**Kick-off: horizontal self-adjusting toggle clamp**

Shops that weld, drill and mill small batches reset their hold-down clamps each time the work changes thickness. They want a hand clamp that finds the thickness itself and still presses with a set force. We plan 50,000 a year.

**Targets**
- At full reach, clamps work anywhere from 8 to 38 mm above the mounting face without touching the spindle.
- Clamping force at least 1,100 N at full reach and 2,200 N with the spindle drawn in. The user can set it down to 200 N.
- At one setting, force varies by no more than a third over the thickness range, at any reach.
- Hand force at the grip's end no more than 250 N for those forces.
- Spindle M8, for customers' own pads, with 35 mm of travel along the arm.
- At full reach, at least 55 mm clear under the open pad. The clamp stays open when let go.
- Closed with no work under the pad: 240 mm long, 70 mm wide and 75 mm high at most, leaving out the adjustable spindle.
- Mass 420 g at most; loaded fixtures are lifted by hand.
- 200,000 strokes in oil, coolant mist and chips, up to 60 °C.

**Mounting**
Four M6 or 1/4 inch screws. Most fixtures are drilled 25.4 mm lengthwise by 38 mm across. Others keep the 25.4 mm but are anywhere from 33 to 48 mm across.

**Cost**
Works cost under 11 euros, assembled.

**Means**
We have presses, a toolroom, machining, welding and an assembly line. Regular suppliers cover castings, forgings, powder-metal and moulded parts, plastics, rubber, springs, wire parts, fasteners, heat treatment and plating.

---

**What the forces ask for**

I put the arm's pivot 30 mm above the table, with the spindle 34 to 74 mm ahead of it. At full reach I size for 1,290 N, a margin over the 1,100 N asked: 1,290 × 74 = 95 N m on the arm. The worst case is thin work with the spindle drawn in and the force set fully up. I estimate 3,560 N there, so 3,560 × 34.3 = 122 N m. The toggle's thrust passes about 21.5 mm from the arm's pivot, which makes it 5.7 kN.

**Where the thickness is taken up**

A spring in series with the pad is the simple answer. For the force to rise from 1,100 N by only a third over 30 mm, the rate must be 12 N/mm and the full compression 120 mm. That stores 88 J. At 700 MPa shear, spring steel holds about 1.5 mJ/mm³, so the spring alone weighs some 450 g, more than the whole mass allowance.

Instead I let the toggle's rear pivot give way once the pad meets the work, then lock it near the end of the stroke. Only the strain of the steel then makes the force. A 13 mm stroke covers work 5 to 41 mm high at full reach.

**Locking without steps**

A ratchet is cheap and doesn't mind oil. But I estimate that the whole chain strains only about 1 mm, so a 1 mm tooth could cost all the force. The lock must be stepless: plates that tilt and bind on a round rod.

The push comes 10.8 mm above the rod's axis. A plate of thickness t then needs friction of t/(2 × 10.8). One 10 mm block needs 0.46 and slips in oil; a 1.25 mm plate needs 0.058. One thin plate would crush, so 18 share the load. Allowing for real contact I estimate 0.09, still to be tested.

The holes are 8 mm on a 7.96 mm rod, so a plate binds at 0.04/1.25 rad, about 2 degrees. Straight sides, 0.2 mm from each wall, keep the plates from turning.

**A cam that decides when to lock**

The plates must slide squarely first and tilt only near the end of the stroke. The slider's flat face pushes them square. A cam pinned to the slider carries the link. As the toggle flattens, the cam comes down on the slider and its heel stands 1.1 mm beyond that face, which tilts the pack. The link then turns about a fixed knee.

An M4 × 0.5 screw in the link bears on the cam 11 mm from the knee. Three turns move it 1.5 mm, or about 8 degrees. Backed out, it brings the cam down earlier and the clamp presses harder, until the link's boss lies on the cam. A locknut keeps the setting.

Closed and unloaded, the link's front pivot lies 1.0 mm beyond the line from handle pivot to knee. Feet on the handle land on the walls there, and the load holds them down.

**A frame that closes the force on itself**

The arm's pivot and the rod's rear support pull against each other through two 2.5 mm walls. The rod lies between them, under the handle, which keeps the clamp low. Its rear shoulder takes the thrust: 5,700 N on 23 mm² is about 250 MPa.

A cast body would need its bores and slots machined. The cost aim favours pierced and blanked 16MnCr5 strip, with one die for both walls. Tenons and tabs place the plates for laser welding. The rear support is also welded down both edges, because the rod pushes 4.5 mm below the middle of its tabs. The frame is then case-hardened and nickel plated as one, and the ground rod goes in afterwards.

The base carries round holes at 25.4 × 38 mm and, 12.7 mm ahead of each, slots for 33 to 48 mm. This fits within 60 mm of width.

**Arm and pivots**

Two C45 plates stand 8.2 mm apart, so the M8 spindle slides between them without a milled slot. Each is 14 mm deep. At the elbow, 1,570 N, my highest estimate at full reach, gives 83 N m on 163 mm³, about 510 MPa. The plates are therefore hardened; how hard has to be worked out for 200,000 strokes, with the notch of the elbow's 5 mm corner.

Pivots must last 200,000 strokes, yet a rivet must be soft enough to close. I split the jobs: case-hardened bushes and a sleeve are the journals, and soft 23MnB4 rivets clamp them. Screws and nuts could be taken apart, but they add parts and can loosen.

Two saddles hold the spindle, and one nut draws both against the arm. The lower one carries a threaded collar. The tip rivet ends the travel forwards, and a tongue on the saddle ends it at the elbow.

A spindle screwed out of its thread would let go of the work. On the way down, a removable clip above the nut stops it after 5 mm. On the way up, an 11 mm shoulder below the thread meets the collar after 21 mm.

**Forks, handle and grip**

Link and slider are forks round the cam, and all three have cross bores and landing faces. Milling 150,000 of these a year doesn't suit the cost aim. They are metal injection moulded in 42CrMo4, with slight draft on link and slider, and hardened.

The handle is two C45 pressings. The grip's end lies 131.5 mm behind the handle's pivot. I estimate 24 to 28 N m to close at 1,290 N, or about 180 to 215 N there. A PP core snaps over the steel tangs under a moulded-on TPE skin.

**Bought parts**

Two E-clips DIN 6799, for rod and spindle, two coiled spring pins 4 × 12, two wave washers, and thin M8 and M4 × 0.5 nuts. The wave washers' drag holds the clamp open: about 80 N mm against 50 from the weight, by estimate.

**Order of assembly**

1. Weld, harden and plate the frame.
2. Pin link, cam and slider together and fit the force screw.
3. Lower this group, the plates on a short mandrel and the spring between the walls. Push the rod through from the front and clip it.
4. Rivet the arm plates at the tip with the bushes between them. Then rivet arm to walls, and handle sides to arm and link.
5. Press on the grip. Close the pad over the spindle's ball, screw on the lower saddle and pass the spindle up through the arm. Then add the upper saddle and nut, and clip the spindle's end.

**Check against the brief**

- Work 8 to 38 mm: met by the geometry, 5 to 41 mm.
- 1,100 and 2,200 N: to be tested; estimates are 1,300 and 2,550 N.
- Down to 200 N: to be tested; about 80 N half a turn out.
- Within a third: to be tested at full reach, where I estimate 21 percent. Missed drawn in, where thin work gets about 40 percent more. The arm's pivot must sit lower, so that the pad swings back less towards it on thin work; how low has to be worked out with the toggle, the opening and the slider's stroke, which covers less thickness if only that pivot moves.
- Hand force: to be tested. Drawn in on thin work with the screw fully out, it reaches about 300 N, at more force than was asked. For lasting use the screw is set lower there, until a lower arm pivot evens out the force.
- M8 spindle, 35 mm travel: met, 39.7 mm.
- Opening, 55 mm: met, 63 mm under the pad's lowest edge, and 60 with the spindle screwed fully down.
- Staying open: to be tested.
- Size: met, 213 long, 60 wide and under 66 high, against 240, 70 and 75.
- Mass: missed, 510 g. The lock plates alone are 37 g. To lose 90 g, the strip in frame, arm and handle, about 290 g, must be nearly a third thinner. That can cost more clamping force than there is to spare, so the cam must come down earlier and the arm be deeper; thrust, hand force and the pull on the mounting screws have to be worked out with it.
- 200,000 strokes, oil, coolant mist, chips and 60 °C: to be tested. Chips between the plates or rust on the blackened rod could upset the lock, so the trial must include both. The rod takes plain oil only; grease could let the plates slip and free the work. Thinner plates need less friction, but tilt further and bear on narrower edges: how thin has to be tested on a greased rod at full thrust, and it takes more of them to fill the pack.
- Mounting: met for both patterns; whether the 2.5 mm base bears the screws' pull is still to be calculated.
- 11 euros: not costed; pieces, welding and assembly must be priced before release. Blanked strip, the shared wall die, moulded forks and headed rivets serve it.

One trade-off remains: the riveted linkage can't be opened for repair. Still open is the force screw, which nothing stops from being screwed out too far: it needs a stop that keeps it in the link.

The model that follows has none of these changes yet:
- Lock plates: they hold up release, for safety.
- Arm pivot, strip, cam and the force screw's stop: they hold it up too, as dies and moulds depend on them.

design.py (build123d, millimetres) builds the pieces and their assembly, and ends with product, the parts list, where each made piece names the folder of its shop programs. Its other words: bodies: what moves as one, the first standing still; joins: how the copies of a body hold; joints: a tree, each at 0 in the pose drawn; after: joints that move first; holds_by: the pair that keeps a setting, or hand, or load; flexible: thin and springy; stops: copies that meet at the end of a range; loops: pins that close a linkage; springs: their two ends; order: each copy with the way it comes from, and how far; show: about six seconds of the product at work; stands: false if it is held, hung or bolted down; mounted: what a wall, door or bench holds; carries: the load of its use; yearly: how many are made in a year; spec: the ratings, loads, sizes and flows of such a product.

FILE: design.py
"""Horizontal self-adjusting toggle clamp, tall base, closed.

The handle, the link and the arm form a toggle whose rear pivot rides on a slider. The work stops the arm, and the
slider gives way along the rod, pushing a pack of lock plates squarely before it. As the cam comes down on the slider,
its heel tilts the plates, and they bind on the rod. The rest of the stroke strains plates, linkage and arm together.
The force screw sets the knee between link and cam: backed out, the cam comes down earlier and the clamp presses harder,
until the link's boss lies on the cam. It is drawn unloaded, with the screw right in.
Outlines are corners (x, height, radius) in the side view.
"""
from functools import cache
from math import atan2, cos, degrees, dist, radians, sin, sqrt, tan

from build123d import *


def swung(point, angle, about=(0, 0)):
    x, z, a = point[0] - about[0], point[1] - about[1], radians(angle)
    return about[0] + x * cos(a) - z * sin(a), about[1] + x * sin(a) + z * cos(a)


STRIP = 2.5
ARM_GAP = 8.2
SIDE_PLAY = 0.2
ARM_HALF = ARM_GAP / 2 + STRIP
INNER = ARM_HALF + SIDE_PLAY
OUTER = INNER + STRIP

# Pivots: arm and link turn on hardened bushes, which soft rivets clamp between the walls or the handle sides
ARM_PIVOT, HANDLE_PIVOT, LINK_PIVOT = (-8, 30), (-15.5, 53.5), (8.5, 44.5)
KNEE, CAM_PIVOT = (23, 40.8), (41, 47.5)
PIVOT_HOLE, RIVET_D, PIN_PLAY = 7, 5, 0.15
HEAD_D, HEAD_H = 8, 1.3
BUSH_D = 8.5
CAM_PIN_D, CAM_PIN_L, CAM_HOLE = 4, 12, 4.1  # coiled spring pins ISO 8748
WASHER_BORE, WASHER_D, WASHER_T, WASHER_FREE = 7.4, 12, 0.5, 1  # DIN 137 A 7, each side of the link; their drag of 80 N mm holds the clamp open
ARM_SWING, HANDLE_SWING = 55.2, 136.8  # on the frame and on the arm, until the arm lands on the front support

# Base plate: holes and slots for M6 or 1/4 inch screws
BASE_L, BASE_W = 53, 60
BASE = [(0, -BASE_W / 2, 4), (35.5, -BASE_W / 2, 8), (BASE_L, -22.5, 3), (BASE_L, 22.5, 3), (35.5, BASE_W / 2, 8), (0, BASE_W / 2, 4)]
MOUNT_D, MOUNT_PITCH, MOUNT_ACROSS, SLOT_ACROSS, FIRST_SLOT = 6.5, 25.4, 38, (33, 48), 7.4
SLOT_X = [FIRST_SLOT, FIRST_SLOT + MOUNT_PITCH]
HOLE_X = [x + MOUNT_PITCH / 2 for x in SLOT_X]
TENON_W, TENON_PITCH, SLOT_PLAY = 7, 27, 0.2  # the tenons place the plates for welding
TENON_X = [(BASE_L + side * TENON_PITCH) / 2 for side in (-1, 1)]
MORTISE = (TENON_W + SLOT_PLAY, STRIP + SLOT_PLAY)
MORTISES = [(x, side * (INNER + STRIP / 2)) for x in TENON_X for side in (-1, 1)]

# Rod, its supports and the slider's stop plate. The rod goes in from the front when the frame is finished.
ROD_D, ROD_Z, ROD_PLAY, ROD_END, SPIGOT_D = 8, 31.5, 0.04, 96, 5
FRONT_X, FRONT_TOP, FRONT_HOLE = 8, 38.1, 8.2
FRONT_FOOT = (FRONT_X + STRIP / 2, 0)
STOP_TAB, STOP_TAB_W = (44.5, 26), 10.5
STOP_BAR = (38, 42.5)
REAR_X, REAR_T, REAR_TAB_Z, REAR_TAB_W = 91, 3, 36, 9.5
REAR_Z = (25.3, 42.5)
CLIP_X, CLIP_D, CLIP_T, GROOVE_D, GROOVE_W = REAR_X + REAR_T + 0.1, 7, 0.6, 3.2, 0.65  # DIN 6799 3.2

# Walls
WALL_TOP, WALL_END = 44.5, 96.6
WALL = [(BASE_L - 0.5, STRIP), (BASE_L - 0.5, 25.5, 4), (WALL_END, 25.5, 4), (WALL_END, WALL_TOP, 4), (53, WALL_TOP, 0.8), (52, 43.3, 0.8),
        (35.5, 43.3, 2), (16.5, 29.5, 10), (-15.5, 42.5, 7), (-15.5, 24, 5), (0.5, 17.3, 2), (0.5, STRIP),
        *[(x + side * TENON_W / 2, z) for x in TENON_X for side, z in ((-1, STRIP), (-1, 0), (1, 0), (1, STRIP))]]
WINDOW_AT, WINDOW, WINDOW_R, WINDOW_TILT = (66.2, 35), (4.8, 11.6), 0.5, -11

# Arm
ARM_LOW, ARM_TOP, ARM_TIP = 44.5, 58.5, -97
HEEL = [(*swung((x, FRONT_TOP), ARM_SWING, ARM_PIVOT), 1.3) for x in (FRONT_X - 1, FRONT_X + STRIP + 1.5)]  # lands flat on the front support when the arm is open
ARM = [(ARM_TIP, ARM_LOW, 4), (-26.5, ARM_LOW, 5), (-11.5, 20, 6.5), (2, 24.5, 6.5), *HEEL, (-10.5, 60, 5), (-19, 60, 6), (-23, ARM_TOP, 6), (ARM_TIP, ARM_TOP, 4)]
TIP_RIVET = (-90, (ARM_LOW + ARM_TOP) / 2)
TIP_SPACER_D, TIP_HEAD_D, TIP_HEAD_H = 8, 6.6, 0.6

# Grip, a rigid core under a soft skin: half width, underside, shoulder and crown of evenly spaced sections
GRIP_X, GRIP_L, GRIP_DOME, GRIP_EDGE = 60.5, 55.5, 20, 1.8
GRIP = [(12.2, 43.4, 63.7, 65.6), (12.2, 46.2, 61.9, 64.1), (12.2, 47.5, 59.6, 62.1), (12.2, 46.8, 56.5, 59.3), (11.8, 44.7, 52.4, 55.7)]
GRIP_PARTING, GRIP_DRAFT, GRIP_LOW, SKIN, CORE_X = 49.5, 1.5, WALL_TOP + 0.6, 1.2, 62.5
BARE = [(64, 40), (63.7, GRIP_PARTING, 1), (69.5, 57, 5), (86, 53.8, 30), (103, GRIP_PARTING + 0.5, 0.5), (102.6, 40)]
POCKET = [(GRIP_X, OUTER + 0.7, 49.8, 62.2), (CORE_X, OUTER + 0.3, 50, 60.8), (92, OUTER, 50.3, 56.2), (111, OUTER - 1, 50.5, 52.8)]  # x, half width, floor, roof
BARB_X, BARB_L, BARB_H = 80, 5, 0.6

# Handle: the sides step outward behind the link's pivot, and back again into the grip, where a foot on each lands on its wall
FOOT_X = (63, 67.5)
THROAT, TANG_END = POCKET[1:3]
BARB_Z = THROAT[2] + (TANG_END[2] - THROAT[2]) * (BARB_X - CORE_X) / (TANG_END[0] - CORE_X)
TANG = [(FOOT_X[0], WALL_TOP, 1.3), (FOOT_X[1], WALL_TOP, 1.3), (FOOT_X[1] + 0.5, THROAT[2] + 0.1, 1.3), (BARB_X, BARB_Z), (BARB_X, BARB_Z - BARB_H), (BARB_X + BARB_L, BARB_Z + 0.1),
        (TANG_END[0], TANG_END[2], 1.5), (TANG_END[0], TANG_END[3], 1.5), (CORE_X, THROAT[3])]
HANDLE = [(-22, 49.3, 6), (9, 36.3, 7), (28, 48.3, 20), (FOOT_X[0], 52.2, 1.3), *TANG, (GRIP_X - 0.6, 62.6, 1.5), (42, 62.8, 100), (10, 61.4, 80), (-22, 59.2, 5.5)]
JOGGLE_X, JOGGLE_ANGLE, JOGGLE_R, JOGGLE_FLAT = (12, 56.5), 16, 1.5 * STRIP, 3.3
JOGGLE = (2 * JOGGLE_R + STRIP) * (1 - cos(radians(JOGGLE_ANGLE))) + JOGGLE_FLAT * sin(radians(JOGGLE_ANGLE))

# Lock plates. Tilted, each binds at two edges of its hole. Their straight sides span the walls' windows, so that none can turn into one.
PLATES, PLATE_T, PLATE_Z, PLATE_R, PLATE_TOP_R = 18, 1.25, (23, 43.3), 4.5, 1
LOCK_X, LOCK_PUSH = 48, 1.1  # the landed cam's heel, and how far it stands beyond the slider

# Slider and spring. The slider straddles the stop plate's bar, which ends its stroke both ways.
STROKE = 13  # for work 5 to 41 high at full reach
SLIDER_BORE, SLIDER_LOW, SLIDER_NOTCH, SLIDER_NOSE, SHELF_X, SHELF = 8.1, 24.8, 29.5, 34.2, 29.5, 37
LUG_L, EYE_R, CAM_T, FORK_GAP, MIM_DRAFT = 5, 3.6, 6, 6.3, 0.25
SLIDER_X, SLIDER_END, EAR_X, EAR_TOP = STOP_BAR[0] - STROKE - LUG_L, LOCK_X - LOCK_PUSH, CAM_PIVOT[0] - EYE_R, CAM_PIVOT[1] + EYE_R
SLIDER = [(SLIDER_X, SLIDER_LOW - 1), (SLIDER_X + LUG_L, SLIDER_LOW - 1), (SLIDER_X + LUG_L, SLIDER_NOTCH, 1), (STOP_BAR[1], SLIDER_NOTCH, 1),
          (STOP_BAR[1], SLIDER_LOW - 1), (SLIDER_END - 0.9, SLIDER_LOW - 1), (SLIDER_END, ROD_Z), (SLIDER_END, PLATE_Z[1] + 0.7, 3), (CAM_PIVOT[0] + 2.7, EAR_TOP, 3.5),
          (EAR_X, EAR_TOP, 3.5), (EAR_X, SHELF + 0.5, 1.5), (SHELF_X, SHELF + 0.5, 0.4), (SHELF_X, SLIDER_NOSE, 1), (SLIDER_X, SLIDER_NOSE, 0.8)]
SPRING_D, SPRING_WIRE, SPRING_COILS, SPRING_FREE = 12, 0.8, 4.5, 30
SPRING_X = LOCK_X + PLATES * PLATE_T
SPRING_L = REAR_X - SPRING_X

# Link, cam and force screw, about the knee. The link is drawn with its boss on the cam's anvil, as for the highest force.
KNEE_SWING, HORN_PLAY, ANVIL = 17, 1, 4.5
SCREW_X, SCREW_HEAD, SCREW_SLOT = 11, (7, 2.4), (1.2, 1.2)
SCREW_D, SCREW_PITCH, SCREW_L, SCREW_TIP, SCREW_TURNS, LOCKNUT_H = 4, 0.5, 10, 2.6, 3, 2  # ISO metric M4 x 0.5
BOSS_X, BOSS_TOP = (SCREW_X - 3.1, SCREW_X + 3.1), ANVIL - SCREW_TURNS * SCREW_PITCH + SCREW_L - LOCKNUT_H
LINK_HALF, LINK_R, HUB_X = 6.1, 5.3, -6.8  # 0.7 clear of each wall
LINK_L, LINK_ANGLE = dist(LINK_PIVOT, KNEE), KNEE_SWING + degrees(atan2(LINK_PIVOT[1] - KNEE[1], KNEE[0] - LINK_PIVOT[0]))
BEAM = [(2, LINK_R, 4), (-LINK_L - LINK_R, LINK_R, LINK_R - 0.1), (-LINK_L - LINK_R, -LINK_R, LINK_R - 0.1), (3.7, -LINK_R, LINK_R)]
LINK = [*[(*swung(corner, -LINK_ANGLE), corner[2]) for corner in BEAM], (BOSS_X[1], ANVIL, 2), (BOSS_X[1], BOSS_TOP, 0.5), (BOSS_X[0], BOSS_TOP, 0.5)]
CAM_EYE, SOLE = (CAM_PIVOT[0] - KNEE[0], CAM_PIVOT[1] - KNEE[1]), SHELF - KNEE[1]
CAM_HEEL_R, CAM_HEEL_Z, CAM_FLANK = 12, 1.5, radians(10)
CAM_HEEL_X, CAM_TOP = LOCK_X - KNEE[0] + CAM_HEEL_R * (1 / cos(CAM_FLANK) - 1), EAR_TOP - KNEE[1]
CAM_HEEL = [(CAM_HEEL_X - abs(z - CAM_HEEL_Z) * tan(CAM_FLANK), z, r) for z, r in ((-1.5, 1), (CAM_HEEL_Z, CAM_HEEL_R), (CAM_TOP, 3.5))]
HORN = [((BOSS_X[0] - z * sin(radians(KNEE_SWING + HORN_PLAY))) / cos(radians(KNEE_SWING + HORN_PLAY)), z, 0.8) for z in (ANVIL, CAM_TOP)]
CAM = [(SOLE, SOLE, -SOLE - 0.1), (13, SOLE, 10), *CAM_HEEL, (EAR_X - KNEE[0], CAM_TOP, 3.5), (EAR_X - KNEE[0], ANVIL, 0.5), *HORN, (1.5, CAM_TOP, 1.5), (SOLE, 2.5, 6)]

# Spindle (ISO metric M8 x 1.25), saddles, pad and cap
SPINDLE_X, SPINDLE_D, SPINDLE_PITCH, SPINDLE_TOP, THREAD_FROM = -81, 8, 1.25, 71, 17
SHOULDER_D, SHOULDER_T, SPINDLE_TIP_D = 11, 1.5, 6.2  # the shoulder meets the collar; the nut passes over the plain tip
SPINDLE_CLIP_Z, SPINDLE_CLIP_D, SPINDLE_CLIP_T, SPINDLE_GROOVE_D, SPINDLE_GROOVE_W = 69, 11, 0.7, 5, 0.75  # DIN 6799 5
BALL_D, BALL_Z, BALL_PLAY, NECK_D, NECK_L, NECK_R = 7, 9, 0.1, 4.2, 4.2, 1
SADDLE_T, SADDLE_L, SADDLE_HALF, SADDLE_R, SADDLE_LIP = 1.5, 18, 7.2, 0.75, 2.3
SADDLE_HOLE = 8.4
TONGUE_L, TONGUE_W = 4, 11  # meets the arm's elbow before the upper saddle comes into the open handle's way
COLLAR_D, COLLAR_H = 11.5, 5
PAD_D, PAD_LOW, PAD_T, PAD_NECK, PAD_MOUTH, PAD_TOP = 22.2, 2.5, 2.4, 4.9, 6.6, 11.2
CAP_D, CAP_TOP = 25.2, 7.8
CAP_FLOOR, CAP_BEAD = 1.5, 0.5


def outline(corners):
    with BuildSketch() as sketch:
        Polygon(*[corner[:2] for corner in corners], align=None)
        for x, y, *radius in corners:
            if radius:
                fillet(sketch.vertices().sort_by_distance((x, y, 0))[0], radius[0])
    return sketch.sketch


def turned(corners):
    with BuildPart() as part:
        with BuildSketch(Plane.XZ):
            add(outline(corners))
        revolve(axis=Axis.Z)
    return part.part


def mirrored(half):
    return half + [(-x, *rest) for x, *rest in half[::-1]]


def make_base_plate():
    with BuildPart() as part:
        with BuildSketch():
            add(outline(BASE))
            with Locations([(x, side * MOUNT_ACROSS / 2) for x in HOLE_X for side in (-1, 1)]):
                Circle(MOUNT_D / 2, mode=Mode.SUBTRACT)
            with Locations([(x, side * sum(SLOT_ACROSS) / 4) for x in SLOT_X for side in (-1, 1)]):
                SlotCenterToCenter((SLOT_ACROSS[1] - SLOT_ACROSS[0]) / 2, MOUNT_D, rotation=90, mode=Mode.SUBTRACT)
            with Locations(MORTISES):
                Rectangle(*MORTISE, mode=Mode.SUBTRACT)
            with Locations(FRONT_FOOT):
                Rectangle(*MORTISE, rotation=90, mode=Mode.SUBTRACT)
        extrude(amount=STRIP)
    return part.part


def make_wall():
    with BuildPart() as part:
        with BuildSketch():
            add(outline(WALL))
            with Locations(ARM_PIVOT):
                Circle(RIVET_D / 2, mode=Mode.SUBTRACT)
            with Locations(WINDOW_AT):
                RectangleRounded(*WINDOW, WINDOW_R, rotation=WINDOW_TILT, mode=Mode.SUBTRACT)
            with Locations(STOP_TAB):
                Rectangle(STOP_TAB_W + SLOT_PLAY, STRIP + SLOT_PLAY, mode=Mode.SUBTRACT)
            with Locations((REAR_X + REAR_T / 2, REAR_TAB_Z)):
                Rectangle(REAR_T + SLOT_PLAY, REAR_TAB_W + SLOT_PLAY, mode=Mode.SUBTRACT)
        extrude(amount=STRIP / 2, both=True)
    return part.part


def front_outline():
    """It stands on the base plate; the open arm lands on its top, which narrows to pass between the handle sides."""
    return mirrored([(TENON_W / 2, 0), (TENON_W / 2, STRIP), (ARM_HALF, STRIP), (ARM_HALF, FRONT_TOP - 2.5), (ARM_HALF - 0.6, FRONT_TOP)])


def stop_outline():
    """x runs across: a bar, and a finger in each wall."""
    front, rear = STOP_TAB[0] - STOP_TAB_W / 2, STOP_TAB[0] + STOP_TAB_W / 2
    return mirrored([(INNER, STOP_BAR[0]), (INNER, front), (OUTER, front), (OUTER, rear), (INNER, rear), (INNER, STOP_BAR[1], 0.5)])


def rear_outline():
    low, high = REAR_TAB_Z - REAR_TAB_W / 2, REAR_TAB_Z + REAR_TAB_W / 2
    return mirrored([(INNER, REAR_Z[0]), (INNER, low), (OUTER, low), (OUTER, high), (INNER, high), (INNER, REAR_Z[1])])


def lock_outline():
    return mirrored([(ARM_HALF, PLATE_Z[0], PLATE_R), (ARM_HALF, PLATE_Z[1], PLATE_TOP_R)])


def cross_plate(corners, thickness, hole=0):
    with BuildPart() as part:
        with BuildSketch():
            add(outline(corners))
            if hole:
                with Locations((0, ROD_Z)):
                    Circle(hole / 2, mode=Mode.SUBTRACT)
        extrude(amount=thickness)
    return part.part


def make_front_support():
    return cross_plate(front_outline(), STRIP, FRONT_HOLE)


def make_stop_plate():
    return cross_plate(stop_outline(), STRIP)


def make_rear_support():
    return cross_plate(rear_outline(), REAR_T, SPIGOT_D)


def make_lock_plate():
    return cross_plate(lock_outline(), PLATE_T, ROD_D)


def make_rod():
    """The rear shoulder takes the toggle's thrust."""
    r, spigot, groove = (ROD_D - ROD_PLAY) / 2, (SPIGOT_D - PIN_PLAY) / 2, GROOVE_D / 2
    return turned([(0, FRONT_X), (r - 0.3, FRONT_X), (r, FRONT_X + 0.3), (r, REAR_X - 0.3), (r - 0.3, REAR_X), (spigot, REAR_X), (spigot, CLIP_X), (groove, CLIP_X),
                   (groove, CLIP_X + GROOVE_W), (spigot, CLIP_X + GROOVE_W), (spigot, ROD_END - 0.3), (spigot - 0.3, ROD_END), (0, ROD_END)])


def e_clip(d, groove, thickness):
    with BuildPart() as part:
        with BuildSketch():
            Circle(d / 2)
            Circle(groove / 2, mode=Mode.SUBTRACT)
            Rectangle(d, 0.85 * groove, align=(Align.MIN, Align.CENTER), mode=Mode.SUBTRACT)
        extrude(amount=thickness)
    return part.part


def make_clip():
    return e_clip(CLIP_D, GROOVE_D, CLIP_T)


def make_spindle_clip():
    return e_clip(SPINDLE_CLIP_D, SPINDLE_GROOVE_D, SPINDLE_CLIP_T)


def fork_gap(root, way):
    """The cam's room between two cheeks, from the height root up (1) or down (-1)."""
    with BuildPart() as part:
        with BuildSketch(Plane.XY.offset(root)):
            Rectangle(150, FORK_GAP)
        extrude(amount=way * 40, taper=-MIM_DRAFT)
    return part.part


def slider_body(bore):
    """The cam lands on the shelf. The rear face pushes the lock plates squarely, and is relieved below for their tilt."""
    with BuildPart() as part:
        with BuildSketch(Plane.XZ):
            add(outline(SLIDER))
        extrude(amount=ARM_HALF, both=True, taper=MIM_DRAFT)
        with BuildSketch(Plane.YZ):
            add(outline(mirrored([(ARM_HALF, SLIDER_LOW, PLATE_R), (ARM_HALF, EAR_TOP + 1)])))
        extrude(amount=LOCK_X, mode=Mode.INTERSECT)
        add(fork_gap(SHELF, 1), mode=Mode.SUBTRACT)
        with Locations(Plane.XZ * Pos(CAM_PIVOT)):
            Hole(CAM_PIN_D / 2)
        with Locations(Plane.YZ * Pos(0, ROD_Z)):
            Hole(bore / 2, 2 * SLIDER_END)
    return part.part


def make_slider():
    return slider_body(SLIDER_BORE)


def make_spring():
    with BuildPart() as part:
        with BuildSketch():
            Circle(SPRING_D / 2)
            Circle(SPRING_D / 2 - SPRING_WIRE, mode=Mode.SUBTRACT)
        extrude(amount=SPRING_L)
    return part.part


def make_cam():
    """The flat sole lands on the slider, the anvil takes the force screw, and the horn keeps the knee from straightening."""
    with BuildPart() as part:
        with BuildSketch():
            add(outline(CAM))
            with Locations((0, 0), CAM_EYE):
                Circle(CAM_HOLE / 2, mode=Mode.SUBTRACT)
        extrude(amount=CAM_T / 2, both=True)
    return part.part


def link_gap():
    """Between the cheeks, behind the solid hub and under the boss."""
    with BuildPart() as part:
        with BuildSketch(Plane.XZ):
            Polygon((HUB_X - 0.3, -25), (25, -25), (25, ANVIL), (BOSS_X[0], ANVIL), (BOSS_X[0], BOSS_TOP), (HUB_X, BOSS_TOP), align=None)
        extrude(amount=LINK_HALF, both=True)
        add(fork_gap(BOSS_TOP, -1), mode=Mode.INTERSECT)
    return part.part


def link_body(tapped):
    with BuildPart() as part:
        with BuildSketch(Plane.XZ):
            add(outline(LINK))
        extrude(amount=LINK_HALF, both=True, taper=MIM_DRAFT)
        add(link_gap(), mode=Mode.SUBTRACT)
        with Locations(Plane.XZ):
            Hole(CAM_PIN_D / 2)
        with Locations(Plane.XZ * Pos(swung((-LINK_L, 0), -LINK_ANGLE))):
            Hole(PIVOT_HOLE / 2)
        with Locations((SCREW_X, 0, BOSS_TOP)):
            Hole(tapped / 2)
    return part.part


def make_link():
    return link_body(SCREW_D)


def make_cam_pin():
    r, half = CAM_PIN_D / 2, CAM_PIN_L / 2
    return turned([(r / 2, -half), (r - 0.2, -half), (r, 0.7 - half), (r, half - 0.7), (r - 0.2, half), (r / 2, half)])


def screw_profile(d):
    return [(0, 0), (SCREW_TIP / 2, 0), (d / 2, (d - SCREW_TIP) / 2), (d / 2, SCREW_L), (SCREW_HEAD[0] / 2, SCREW_L, 0.2),
            (SCREW_HEAD[0] / 2, SCREW_L + SCREW_HEAD[1], 0.4), (0, SCREW_L + SCREW_HEAD[1])]


def make_force_screw():
    with BuildPart() as part:
        add(turned(screw_profile(SCREW_D)))
        with Locations((0, 0, SCREW_L + SCREW_HEAD[1])):
            Box(SCREW_HEAD[0], SCREW_SLOT[0], 2 * SCREW_SLOT[1], mode=Mode.SUBTRACT)
    return part.part


def make_arm_plate():
    with BuildPart() as part:
        with BuildSketch():
            add(outline(ARM))
            with Locations(ARM_PIVOT, HANDLE_PIVOT):
                Circle(PIVOT_HOLE / 2, mode=Mode.SUBTRACT)
            with Locations(TIP_RIVET):
                Circle(RIVET_D / 2, mode=Mode.SUBTRACT)
        extrude(amount=STRIP / 2, both=True)
    return part.part


def make_tip_rivet():
    half = [(TIP_SPACER_D / 2, ARM_GAP / 2), (RIVET_D / 2, ARM_GAP / 2), (RIVET_D / 2, ARM_HALF), (TIP_HEAD_D / 2, ARM_HALF), (TIP_HEAD_D / 2, ARM_HALF + TIP_HEAD_H, 0.3), (0, ARM_HALF + TIP_HEAD_H)]
    return turned([(r, -z, *rest) for r, z, *rest in half[::-1]] + half)


def rivet_shank():
    r = (RIVET_D - PIN_PLAY) / 2
    return [(r, -INNER), (r, OUTER), (HEAD_D / 2, OUTER), (HEAD_D / 2, OUTER + HEAD_H, 0.4), (0, OUTER + HEAD_H)]


def make_pivot_rivet():
    """The tail swells in its hole as the second head is spun on."""
    return turned([(0, -OUTER - HEAD_H), (HEAD_D / 2, -OUTER - HEAD_H, 0.4), (HEAD_D / 2, -OUTER), (RIVET_D / 2, -OUTER), (RIVET_D / 2, -INNER), *rivet_shank()])


def bush_outside(collar):
    """The ends are journals. A collar between them spaces the arm plates, and they hold it captive."""
    r, half = (PIVOT_HOLE - PIN_PLAY) / 2, ARM_GAP / 2 - 0.05
    return [(r, -INNER), *([(r, -half), (collar / 2, -half), (collar / 2, half), (r, half)] if collar else []), (r, INNER)]


def make_bush(collar=BUSH_D):
    return turned([(RIVET_D / 2, -INNER), *bush_outside(collar), (RIVET_D / 2, INNER)])


def make_sleeve():
    return make_bush(0)


def make_wave_washer():
    """Bowed to its free height, which is more than its gap."""
    bow = WASHER_D**2 / (8 * (WASHER_FREE - WASHER_T))
    with BuildPart() as part:
        with BuildSketch(Plane.XZ):
            with Locations((0, WASHER_FREE / 2 - bow)):
                Circle(bow)
                Circle(bow - WASHER_T, mode=Mode.SUBTRACT)
        extrude(amount=WASHER_D, both=True)
        with BuildSketch():
            Circle(WASHER_D / 2)
            Circle(WASHER_BORE / 2, mode=Mode.SUBTRACT)
        extrude(amount=WASHER_FREE, both=True, mode=Mode.INTERSECT)
    return part.part


def handle_side(out):
    """z = 0 is the inner face at the pivots; the middle steps toward out."""
    a, tight, wide, end = radians(JOGGLE_ANGLE), JOGGLE_R, JOGGLE_R + STRIP, TANG_END[0] + 1
    run, shift = JOGGLE / tan(a), STRIP * tan(a / 2)
    up, down = JOGGLE_X[0] + wide * tan(a / 2), JOGGLE_X[1] + tight * tan(a / 2)
    inside = [(-30, 0), (up, 0, wide), (up + run, JOGGLE, tight), (down, JOGGLE, tight), (down + run, 0, wide), (end, 0)]
    outside = [(end, STRIP), (down + run + shift, STRIP, tight), (down + shift, JOGGLE + STRIP, wide), (up + run - shift, JOGGLE + STRIP, wide), (up - shift, STRIP, tight), (-30, STRIP)]
    with BuildPart() as part:
        with BuildSketch():
            add(outline(HANDLE))
            with Locations(HANDLE_PIVOT, LINK_PIVOT):
                Circle(RIVET_D / 2, mode=Mode.SUBTRACT)
        extrude(amount=2 * STRIP, both=True)
        with BuildSketch(Plane.XZ):
            add(outline([(x, out * z, *r) for x, z, *r in inside + outside]))
        extrude(amount=-80, mode=Mode.INTERSECT)
    return part.part


def make_near_handle_side():
    return handle_side(1)


def make_far_handle_side():
    return handle_side(-1)


@cache
def grip_body(inset=0):
    lean = tan(radians(GRIP_DRAFT))
    with BuildPart() as part:
        for k, (half, low, shoulder, crown) in enumerate(GRIP):
            w, low, shoulder, crown = half - inset, low + inset, shoulder - inset, crown - inset
            under, over = GRIP_PARTING - low, shoulder - GRIP_PARTING
            side = [(w - lean * under, low, min(0.8 * under, 4)), (w, GRIP_PARTING), (w - lean * over, shoulder, min(0.7 * over, 3.5 - inset))]
            with BuildSketch(Plane.YZ.offset(GRIP_X + (GRIP_L + 0.5) * k / (len(GRIP) - 1))):
                add(outline([*side, (0, crown, 2.2 * w), *[(-y, z, *r) for y, z, *r in side[::-1]]]))
        loft()
        with BuildSketch(Plane.XZ.shift_origin((GRIP_X, 0, GRIP_PARTING)).rotated((0, 0, 180))):
            SlotOverall(2 * (GRIP_L - inset), 2 * (GRIP_DOME - inset))
            split(bisect_by=Plane.YZ)
        revolve(axis=Axis((GRIP_X, 0, 0), (0, 0, 1)), mode=Mode.INTERSECT)
        fillet(part.faces().sort_by(Axis.X)[-1].edges(), GRIP_EDGE - inset)
        split(bisect_by=Plane.XY.offset(GRIP_LOW + inset))  # clear of the walls
        if inset:
            split(bisect_by=Plane.YZ.offset(CORE_X))
    return part.part


@cache
def grip_pocket():
    with BuildPart() as part:
        for x, half, floor, roof in POCKET:
            with BuildSketch(Plane.YZ.offset(x)):
                Polygon((-half, floor), (half, floor), (half, roof), (INNER - 0.5, roof), (0, roof + 1.2), (0.5 - INNER, roof), (-half, roof), align=None)
        loft(ruled=True)
    return part.part


def foot_room():
    """The grip's floor is cut back for the handle's feet."""
    with BuildPart() as part:
        with BuildSketch(Plane.YZ.offset(FOOT_X[1] + 2)):
            with Locations((0, THROAT[2] + 0.5)):
                Rectangle(2 * OUTER + 0.2, 8, align=(Align.CENTER, Align.MAX))
        extrude(amount=GRIP_X - FOOT_X[1] - 2, taper=-0.5)
    return part.part


def barb_windows():
    with BuildPart() as part:
        with BuildSketch(Plane.XY.offset(BARB_Z + 0.2)):
            with Locations([(BARB_X + BARB_L / 2, side * (INNER + STRIP / 2 - 0.3)) for side in (-1, 1)]):
                Rectangle(BARB_L + 0.6, STRIP + 0.6)
        extrude(amount=-6, taper=-1)
    return part.part


@cache
def under_skin():
    with BuildPart() as part:
        with BuildSketch(Plane.XZ):
            add(outline(BARE))
        extrude(amount=20, both=True)
        add(grip_body(SKIN))
    return part.part


def make_grip_core():
    """The rigid first shot: it takes the tangs."""
    with BuildPart() as part:
        add(grip_body())
        add(under_skin(), mode=Mode.INTERSECT)
        add([grip_pocket(), foot_room(), barb_windows()], mode=Mode.SUBTRACT)
    return part.part


def make_grip_skin():
    """The soft second shot, where the palm presses."""
    with BuildPart() as part:
        add(grip_body())
        add(under_skin(), mode=Mode.SUBTRACT)
        add([grip_pocket(), foot_room()], mode=Mode.SUBTRACT)
    return part.part


def make_spindle():
    r, shoulder, tip, groove = SPINDLE_D / 2, SHOULDER_D / 2, SPINDLE_TIP_D / 2, SPINDLE_GROOVE_D / 2
    low, end, top = THREAD_FROM - BALL_Z, SPINDLE_CLIP_Z - BALL_Z, SPINDLE_TOP - BALL_Z
    with BuildPart() as part:
        add(turned([(0, 0), (NECK_D / 2, 0), (NECK_D / 2, NECK_L, NECK_R), (r, low - SHOULDER_T), (shoulder, low - SHOULDER_T), (shoulder, low), (r, low), (r, end - 0.8), (r - 0.8, end),
                    (groove, end), (groove, end + SPINDLE_GROOVE_W), (tip, end + SPINDLE_GROOVE_W), (tip, top - 0.3), (tip - 0.3, top), (0, top)]))
        Sphere(BALL_D / 2)
        fillet(part.edges().filter_by(GeomType.CIRCLE).filter_by(lambda edge: abs(edge.radius - NECK_D / 2) < 0.01).sort_by(Axis.Z)[0], NECK_R)
    return part.part


def make_upper_saddle():
    """z = 0 bears on the arm, and the lips rise beside it."""
    inner, outer = SADDLE_HALF, SADDLE_HALF + SADDLE_T
    with BuildPart() as part:
        with BuildSketch(Plane.YZ):
            add(outline(mirrored([(inner, 0, SADDLE_R), (inner, SADDLE_LIP), (outer, SADDLE_LIP), (outer, -SADDLE_T, SADDLE_R + SADDLE_T)])))
        extrude(amount=SADDLE_L / 2, both=True)
        Hole(SADDLE_HOLE / 2)
    return part.part


def make_lower_saddle():
    with BuildPart() as part:
        add(make_upper_saddle())
        with Locations((SADDLE_L / 2, 0, 0)):
            Box(TONGUE_L, TONGUE_W, SADDLE_T, align=(Align.MIN, Align.CENTER, Align.MAX))
    return part.part


def collar_outside():
    return [(COLLAR_D / 2, -COLLAR_H, 0.5), (COLLAR_D / 2, 0)]


def make_collar():
    return turned([(SPINDLE_D / 2, -COLLAR_H), *collar_outside(), (SPINDLE_D / 2, 0)])


def pad_disc():
    """About the ball's centre: the underside, the rim and the foot of the boss."""
    low = PAD_LOW - BALL_Z
    return [(0, low), (PAD_D / 2, low, 0.5), (PAD_D / 2, low + PAD_T, 0.2), (7, low + PAD_T, 1), (5.8, -1, 0.6), (PAD_NECK, -0.7)]


def make_pad():
    socket, top = (BALL_D + BALL_PLAY) / 2, PAD_TOP - BALL_Z
    lip = sqrt(socket**2 - (PAD_MOUTH / 2) ** 2)
    with BuildPart() as part:
        add(turned([*pad_disc(), (PAD_NECK - 0.2, top, 0.8), (PAD_MOUTH / 2 + 0.5, top), (PAD_MOUTH / 2, lip), (0, lip)]))
        Sphere(socket, mode=Mode.SUBTRACT)
    return part.part


def make_cap():
    """z = 0 is the floor that the pad lies on; the bead snaps over the pad's rim, and has a ramp each way."""
    r, bore, top = CAP_D / 2, PAD_D / 2, CAP_TOP - PAD_LOW
    return turned([(0, -CAP_FLOOR), (r - 0.4, -CAP_FLOOR, 1.2), (r, top, 0.4), (bore + 0.2, top, 0.4), (bore - CAP_BEAD, PAD_T + 1), (bore - CAP_BEAD, PAD_T + 0.5), (bore, PAD_T - 0.1), (bore, 0, 0.4), (0, 0)])


def nut(d, across_flats, height):
    with BuildPart() as part:
        with BuildSketch():
            RegularPolygon(across_flats / 2, 6, major_radius=False)
        extrude(amount=height)
        r, c = across_flats / 2, 0.1 * across_flats
        add(turned([(d / 2, 0), (r, 0), (r + c, 0.58 * c), (r + c, height - 0.58 * c), (r, height), (d / 2, height)]), mode=Mode.INTERSECT)
    return part.part


def make_nut():
    return nut(SPINDLE_D, 13, 4)


def make_locknut():
    return nut(SCREW_D, 7, LOCKNUT_H)


def at(point, y=0):
    return [point[0], y, point[1]]


def upright(point=(0, 0), y=0):
    return Location(at(point, y), (90, 0, 0))


def on_rod(x):
    return Location((x, 0, ROD_Z), (0, 90, 0))


if __name__ == "__main__":
    wall, arm_plate, lock_plate = make_wall(), make_arm_plate(), make_lock_plate()
    rivet, pin, bush, washer = make_pivot_rivet(), make_cam_pin(), make_bush(), make_wave_washer()
    link = Location(at(KNEE), (0, -KNEE_SWING, 0))
    assembly = Compound(children=[
        Location((0, 0, 0)) * make_base_plate(),  # Base plate-1
        upright(y=-INNER - STRIP / 2) * wall,  # Near wall-1
        upright(y=INNER + STRIP / 2) * wall,  # Far wall-1
        Location(Plane.YZ.offset(FRONT_X)) * make_front_support(),  # Front support-1
        Location((0, 0, STOP_TAB[1] - STRIP / 2), (0, 0, -90)) * make_stop_plate(),  # Stop plate-1
        Location(Plane.YZ.offset(REAR_X)) * make_rear_support(),  # Rear support-1
        on_rod(0) * make_rod(),  # Rod-1
        on_rod(CLIP_X) * make_clip(),  # Clip-1
        Location((0, 0, 0)) * make_slider(),  # Slider-1
        *[Location(Plane.YZ.offset(LOCK_X + k * PLATE_T)) * lock_plate for k in range(PLATES)],  # Lock plate
        on_rod(SPRING_X) * make_spring(),  # Spring-1
        upright(KNEE) * make_cam(),  # Cam-1
        link * make_link(),  # Link-1
        *[upright(point) * pin for point in (KNEE, CAM_PIVOT)],  # Cam pin
        link * Location((SCREW_X, 0, BOSS_TOP + LOCKNUT_H - SCREW_L), (0, 0, 90)) * make_force_screw(),  # Force screw-1
        link * Location((SCREW_X, 0, BOSS_TOP), (0, 0, 30)) * make_locknut(),  # Locknut-1
        *[upright(y=side * (ARM_GAP + STRIP) / 2) * arm_plate for side in (-1, 1)],  # Arm plate
        upright(TIP_RIVET) * make_tip_rivet(),  # Tip rivet-1
        *[upright(point) * bush for point in (ARM_PIVOT, HANDLE_PIVOT)],  # Bush
        upright(LINK_PIVOT) * make_sleeve(),  # Sleeve-1
        *[upright(LINK_PIVOT, side * (LINK_HALF + INNER) / 2) * Rot(90 + 90 * side, 0, 0) * washer for side in (-1, 1)],  # Wave washer
        *[upright(point) * rivet for point in (ARM_PIVOT, HANDLE_PIVOT, LINK_PIVOT)],  # Pivot rivet
        upright(y=-INNER) * make_near_handle_side(),  # Near handle side-1
        upright(y=INNER) * make_far_handle_side(),  # Far handle side-1
        Location((0, 0, 0)) * make_grip_core(),  # Grip core-1
        Location((0, 0, 0)) * make_grip_skin(),  # Grip skin-1
        Location((SPINDLE_X, 0, BALL_Z)) * make_spindle(),  # Spindle-1
        Location((SPINDLE_X, 0, ARM_LOW - SADDLE_T)) * make_collar(),  # Collar-1
        Location((SPINDLE_X, 0, ARM_LOW)) * make_lower_saddle(),  # Lower saddle-1
        Location((SPINDLE_X, 0, ARM_TOP), (180, 0, 0)) * make_upper_saddle(),  # Upper saddle-1
        Location((SPINDLE_X, 0, ARM_TOP + SADDLE_T)) * make_nut(),  # Nut-1
        Location((SPINDLE_X, 0, SPINDLE_CLIP_Z)) * make_spindle_clip(),  # Spindle clip-1
        Location((SPINDLE_X, 0, BALL_Z)) * make_pad(),  # Pad-1
        Location((SPINDLE_X, 0, PAD_LOW)) * make_cap(),  # Cap-1
    ])


def made(name, material, finish="nickel", **more):
    return {name: {"folder": name.lower().replace(" ", "_"), "material": material, "finish": finish, **more}}


def thread(male, d, pitch, z0, z1, x=0):
    return [{"male": male, "d": d, "pitch": pitch, "from": [x, 0, z0], "to": [x, 0, z1]}]


Y, Z, NEAR = [0, 1, 0], [0, 0, 1], [0, -1, 0]
CLAMPING_N = 1290
WALLS, HANDLE_SIDES = ["Near wall-1", "Far wall-1"], ["Near handle side-1", "Far handle side-1"]
PACK = [f"Lock plate-{k + 1}" for k in range(PLATES)]
SCREW_AT, SCREW_AXIS = at(swung((KNEE[0] + SCREW_X, KNEE[1] + BOSS_TOP), KNEE_SWING, KNEE)), at(swung((0, 1), KNEE_SWING))
product = {
    "name": "Horizontal self-adjusting toggle clamp",
    "yearly": 50000,
    "pieces": {
        **made("Base plate", "case-hardening steel 16MnCr5"),
        **made("Near wall", "case-hardening steel 16MnCr5", folder="wall"),
        **made("Far wall", "case-hardening steel 16MnCr5", folder="wall"),
        **made("Front support", "case-hardening steel 16MnCr5"),
        **made("Stop plate", "case-hardening steel 16MnCr5"),
        **made("Rear support", "case-hardening steel 16MnCr5"),
        **made("Rod", "hardened shaft steel", "blackened steel"),
        "Clip": {"bought": "DIN6799 3.2"},
        **made("Slider", "alloy steel 42CrMo4"),
        **made("Lock plate", "spring steel", "blackened steel"),
        **made("Spring", "spring steel", "blackened steel"),
        **made("Cam", "alloy steel 42CrMo4", "blackened steel"),
        **made("Link", "alloy steel 42CrMo4", "blackened steel", threads=thread(False, SCREW_D, SCREW_PITCH, ANVIL, BOSS_TOP, SCREW_X)),
        "Cam pin": {"bought": "coiled spring pin ISO 8748 4 x 12", "material": "spring steel", "finish": "steel", "grams": 0.9},
        **made("Force screw", "alloy steel 42CrMo4", threads=thread(True, SCREW_D, SCREW_PITCH, 0, SCREW_L - SCREW_PITCH)),
        "Locknut": {"bought": "ISO4035 M4x0.5"},
        **made("Arm plate", "steel C45"),
        **made("Tip rivet", "cold-heading steel C10C", set=True),
        **made("Bush", "case-hardening steel 16MnCr5"),
        **made("Sleeve", "case-hardening steel 16MnCr5"),
        "Wave washer": {"bought": "wave washer 7.4 x 12 x 0.5, DIN 137 A", "material": "spring steel", "finish": "blackened steel", "grams": 0.3, "flexible": True},
        **made("Pivot rivet", "bolt steel 23MnB4", set=True),
        **made("Near handle side", "steel C45"),
        **made("Far handle side", "steel C45"),
        **made("Grip core", "PP", "#2b2b2d plastic"),
        **made("Grip skin", "TPE", "#e2231f plastic"),
        **made("Spindle", "bolt steel 23MnB4", threads=thread(True, SPINDLE_D, SPINDLE_PITCH, THREAD_FROM - BALL_Z, SPINDLE_CLIP_Z - BALL_Z)),
        **made("Collar", "cold-heading steel C10C", threads=thread(False, SPINDLE_D, SPINDLE_PITCH, -COLLAR_H, 0)),
        **made("Lower saddle", "steel DC01"),
        **made("Upper saddle", "steel DC01"),
        "Nut": {"bought": "ISO4035 M8"},
        "Spindle clip": {"bought": "DIN6799 5"},
        **made("Pad", "cold-heading steel C10C", set=True),
        **made("Cap", "HDPE", "#e2231f plastic"),
    },
    "bodies": {
        "frame": ["Base plate-1"],  # the rod is captive, but free to turn
        "arm": ["Arm plate-1", "Arm plate-2", "Tip rivet-1"],
        "handle": ["Near handle side-1", "Far handle side-1", "Pivot rivet-2", "Pivot rivet-3", "Bush-2", "Sleeve-1", "Wave washer-1", "Wave washer-2", "Grip core-1", "Grip skin-1"],
        "slider": ["Slider-1", "Cam pin-2", *PACK],  # the plates are drawn square; they tilt 2 degrees to bind, and 4 under full load
        "cam": ["Cam-1"],
        "link": ["Link-1", "Cam pin-1", "Locknut-1"],  # the locknut is slackened to turn the screw
        "force screw": ["Force screw-1"],
        "saddles": ["Collar-1", "Lower saddle-1", "Upper saddle-1"],
        "spindle": ["Spindle-1", "Spindle clip-1"],
        "nut": ["Nut-1"],
        "pad": ["Pad-1", "Cap-1"],
    },
    "joins": [
        *[[plate, "Base plate-1", "weld"] for plate in [*WALLS, "Front support-1"]],  # by laser, along the whole foot
        *[["Stop plate-1", wall, "weld"] for wall in WALLS],  # by laser, round the tabs
        *[["Rear support-1", wall, "weld"] for wall in WALLS],  # by laser, round the tabs and down the whole height of both inside corners
        ["Collar-1", "Lower saddle-1", "weld"],  # by laser, all round
        ["Clip-1", "Rod-1", "snap"],
        ["Spindle clip-1", "Spindle-1", "snap"],
        *[["Tip rivet-1", f"Arm plate-{k}", "stake"] for k in (1, 2)],
        ["Pivot rivet-1", "Far wall-1", "stake"],
        *[[f"Pivot rivet-{k}", "Far handle side-1", "stake"] for k in (2, 3)],
        ["Cam pin-1", "Link-1", "press"],
        ["Cam pin-2", "Slider-1", "press"],
        ["Grip skin-1", "Grip core-1", "overmould"],
        *[["Grip core-1", side, "snap"] for side in HANDLE_SIDES],
        ["Cap-1", "Pad-1", "snap"],
    ],
    "joints": [
        {"name": "handle", "type": "hinge", "on": "arm", "moves": "handle", "at": at(HANDLE_PIVOT), "axis": NEAR, "range": [0, HANDLE_SWING],
         "after": {"slider": 0, "knee": 0}, "holds_by": ["Wave washer-1", "Link-1"]},  # on work, the load holds it on its stop, 0.6 to 0.9 mm past centre
        {"name": "arm", "type": "hinge", "on": "frame", "moves": "arm", "at": at(ARM_PIVOT), "axis": Y},
        {"name": "slider", "type": "slide", "on": "frame", "moves": "slider", "at": [LOCK_X, 0, ROD_Z], "axis": [1, 0, 0], "range": [0, STROKE],
         "after": {"cam": 2, "knee": 0}, "holds_by": ["Lock plate-1", "Rod-1"]},
        {"name": "cam", "type": "hinge", "on": "slider", "moves": "cam", "at": at(CAM_PIVOT), "axis": Y},
        {"name": "knee", "type": "hinge", "on": "cam", "moves": "link", "at": at(KNEE), "axis": Y, "range": [-HORN_PLAY, KNEE_SWING],
         "after": {"force": 360 * SCREW_TURNS, "handle": 60, "slider": 0}, "holds_by": "load"},  # a pull swings it onto the horn, a push onto the screw's tip or the boss
        {"name": "force", "type": "screw", "on": "link", "moves": "force screw", "at": SCREW_AT, "axis": SCREW_AXIS, "pitch": SCREW_PITCH,
         "range": [0, 360 * SCREW_TURNS]},  # up to 1300 N at full reach on work 30 high; further out the boss takes over, and at last the screw comes out
        {"name": "reach", "type": "slide", "on": "arm", "moves": "saddles", "at": [SPINDLE_X, 0, ARM_LOW], "axis": [1, 0, 0], "range": [-1, 38.7],
         "after": {"nut": 360}, "holds_by": ["Upper saddle-1", "Arm plate-1"]},
        {"name": "height", "type": "screw", "on": "saddles", "moves": "spindle", "at": [SPINDLE_X, 0, ARM_LOW], "axis": Z, "pitch": SPINDLE_PITCH, "range": [-1440, 6048],
         "after": {"nut": 1440, "handle": 60, "slider": 0, "knee": 0}},  # down until the clip meets the nut, up until the shoulder meets the collar
        {"name": "nut", "type": "screw", "on": "spindle", "moves": "nut", "at": [SPINDLE_X, 0, ARM_TOP], "axis": Z, "pitch": SPINDLE_PITCH, "range": [0, 1440]},  # up to the clip
        {"name": "swivel", "type": "ball", "on": "spindle", "moves": "pad", "at": [SPINDLE_X, 0, BALL_Z], "axis": Z, "range": [-30, 30], "after": {"height": 2880}, "holds_by": "load"},
    ],
    "loops": [{"between": ["handle", "link"], "at": at(LINK_PIVOT), "axis": Y}],
    "stops": [
        {"joint": "handle", "at": 0, "between": ["Near handle side-1", "Near wall-1"]},
        {"joint": "handle", "at": HANDLE_SWING, "between": ["Arm plate-1", "Front support-1"]},
        *[{"joint": "knee", "at": end, "between": ["Link-1", "Cam-1"]} for end in (-HORN_PLAY, KNEE_SWING)],
        {"joint": "slider", "at": 0, "between": ["Slider-1", "Stop plate-1"]},
        {"joint": "slider", "at": STROKE, "between": ["Slider-1", "Stop plate-1"]},
    ],
    "springs": [{"copy": "Spring-1", "from": ["slider", [SPRING_X, 0, ROD_Z]], "to": ["frame", [REAR_X, 0, ROD_Z]]}],
    "order": [
        {"group": "setter", "steps": [{"put": ["Force screw-1"]}, {"put": ["Locknut-1"], "from": [-v for v in SCREW_AXIS], "travel": 15}]},
        {"group": "toggle", "steps": [
            {"put": ["Link-1"]},
            {"put": ["Cam-1"], "from": [0, 0, -1], "travel": 25},
            {"put": ["Cam pin-1"], "from": NEAR, "travel": 20},
            {"put": ["Slider-1"], "from": [0, 0, -1], "travel": 20},
            {"put": ["Cam pin-2"], "from": NEAR, "travel": 20},
            {"put": ["@setter"], "from": SCREW_AXIS, "travel": 15}]},
        {"group": "pack", "steps": [{"put": PACK[::2]}, {"put": PACK[1::2], "from": Z, "travel": 25}]},  # on a short mandrel, which the rod pushes out
        {"group": "walls", "steps": [
            {"put": ["Far wall-1"]},
            {"put": ["Stop plate-1", "Rear support-1"], "from": NEAR, "travel": 10},
            {"put": ["Near wall-1"], "from": NEAR, "travel": 10}]},
        {"group": "arm", "steps": [
            {"put": ["Arm plate-2"]},
            {"put": ["Tip rivet-1"], "from": NEAR, "travel": 15},
            {"put": ["Bush-1", "Bush-2"], "from": NEAR, "travel": 10},
            {"put": ["Arm plate-1"], "from": NEAR, "travel": 10}]},
        {"group": "grip", "steps": [{"put": ["Grip core-1"]}, {"put": ["Grip skin-1"], "from": Z, "travel": 25}]},  # the skin is moulded in place
        {"group": "saddle", "steps": [{"put": ["Lower saddle-1"]}, {"put": ["Collar-1"], "from": [0, 0, -1], "travel": 10}]},
        {"group": "spindle", "steps": [
            {"put": ["Pad-1"]},
            {"put": ["Spindle-1"], "from": Z, "travel": 15},
            {"put": ["@saddle"], "from": Z, "travel": 35},
            {"put": ["Cap-1"], "from": [0, 0, -1], "travel": 10}]},
        {"put": ["Base plate-1"]},
        {"put": ["Front support-1"], "from": Z, "travel": 10},
        {"put": ["@walls"], "from": Z, "travel": 40},
        {"put": ["@toggle"], "from": Z, "travel": 25},
        {"put": ["@pack"], "from": Z, "travel": 30},
        {"put": ["Spring-1"], "from": Z, "travel": 25},
        {"put": ["Rod-1"], "from": [-1, 0, 0], "travel": 115},
        {"put": ["Clip-1"], "from": Z, "travel": 20},
        {"put": ["@arm"], "from": [-1, 0, 0], "travel": 30},
        {"put": ["Pivot rivet-1"], "from": NEAR, "travel": 30},
        {"put": ["Sleeve-1"], "from": NEAR, "travel": 20},
        {"put": ["Wave washer-1"], "from": NEAR, "travel": 10},
        {"put": ["Wave washer-2"], "from": Y, "travel": 10},
        {"put": ["Near handle side-1"], "from": NEAR, "travel": 10},
        {"put": ["Far handle side-1"], "from": Y, "travel": 10},
        {"put": ["Pivot rivet-2", "Pivot rivet-3"], "from": NEAR, "travel": 30},
        {"put": ["@grip"], "from": [1, 0, 0], "travel": 45},
        {"put": ["@spindle"], "from": [0, 0, -1], "travel": 35},
        {"put": ["Upper saddle-1"], "from": Z, "travel": 20},
        {"put": ["Nut-1"], "from": Z, "travel": 15},
        {"put": ["Spindle clip-1"], "from": [-1, 0, 0], "travel": 20},
    ],
    "show": [
        {"move": {"handle": 12, "slider": 0.9, "knee": 7.5}, "seconds": 0.3},
        {"move": {"handle": HANDLE_SWING, "slider": 0, "knee": 0, "force": 360 * SCREW_TURNS}, "seconds": 1.3},  # open, and set the force
        {"move": {"handle": 100, "slider": 0, "knee": KNEE_SWING}, "seconds": 0.5},
        {"move": {"handle": 55, "slider": 0, "knee": KNEE_SWING}, "seconds": 0.7},  # the pad meets work 20 thick
        {"move": {"handle": 38, "slider": 4.9, "knee": KNEE_SWING}, "seconds": 0.6},  # the slider gives way until the plates bind
        {"move": {"handle": 22, "slider": 5.4, "knee": KNEE_SWING}, "seconds": 0.5},  # the cam lands
        {"move": {"handle": 13.8, "slider": 5.8, "knee": 3}, "seconds": 0.7},  # past centre; the slider moves by what the steel gives
        {"move": {"handle": 22, "slider": 5.4, "knee": KNEE_SWING}, "seconds": 0.4},
        {"move": {"handle": 38, "slider": 4.9, "knee": KNEE_SWING}, "seconds": 0.3},
        {"move": {"handle": 55, "slider": 0, "knee": KNEE_SWING}, "seconds": 0.3},
        {"move": {"handle": 100, "slider": 0, "knee": KNEE_SWING}, "seconds": 0.6},
    ],
    "carries": [{"on": ["Pad-1"], "newtons": CLAMPING_N, "way": Z}],  # the work presses through the cap's floor
    "spec": {
        "size": [217, 60, None],
        "grams": 420,
        "mates": [["Base plate-1", "holes 25.4 x 38"], ["Collar-1", "M8"]],
        "work": [{"drive": "handle", "by": "hand", "out": "arm", "travel": 55, "newtons": CLAMPING_N * (ARM_PIVOT[0] - SPINDLE_X)}],
        "loads": [{"on": "Pad-1", "newtons": CLAMPING_N, "way": Z}, {"joint": "handle", "newtons": 250}],
    },
    "stands": False,
    "mounted": ["Base plate-1"],
}
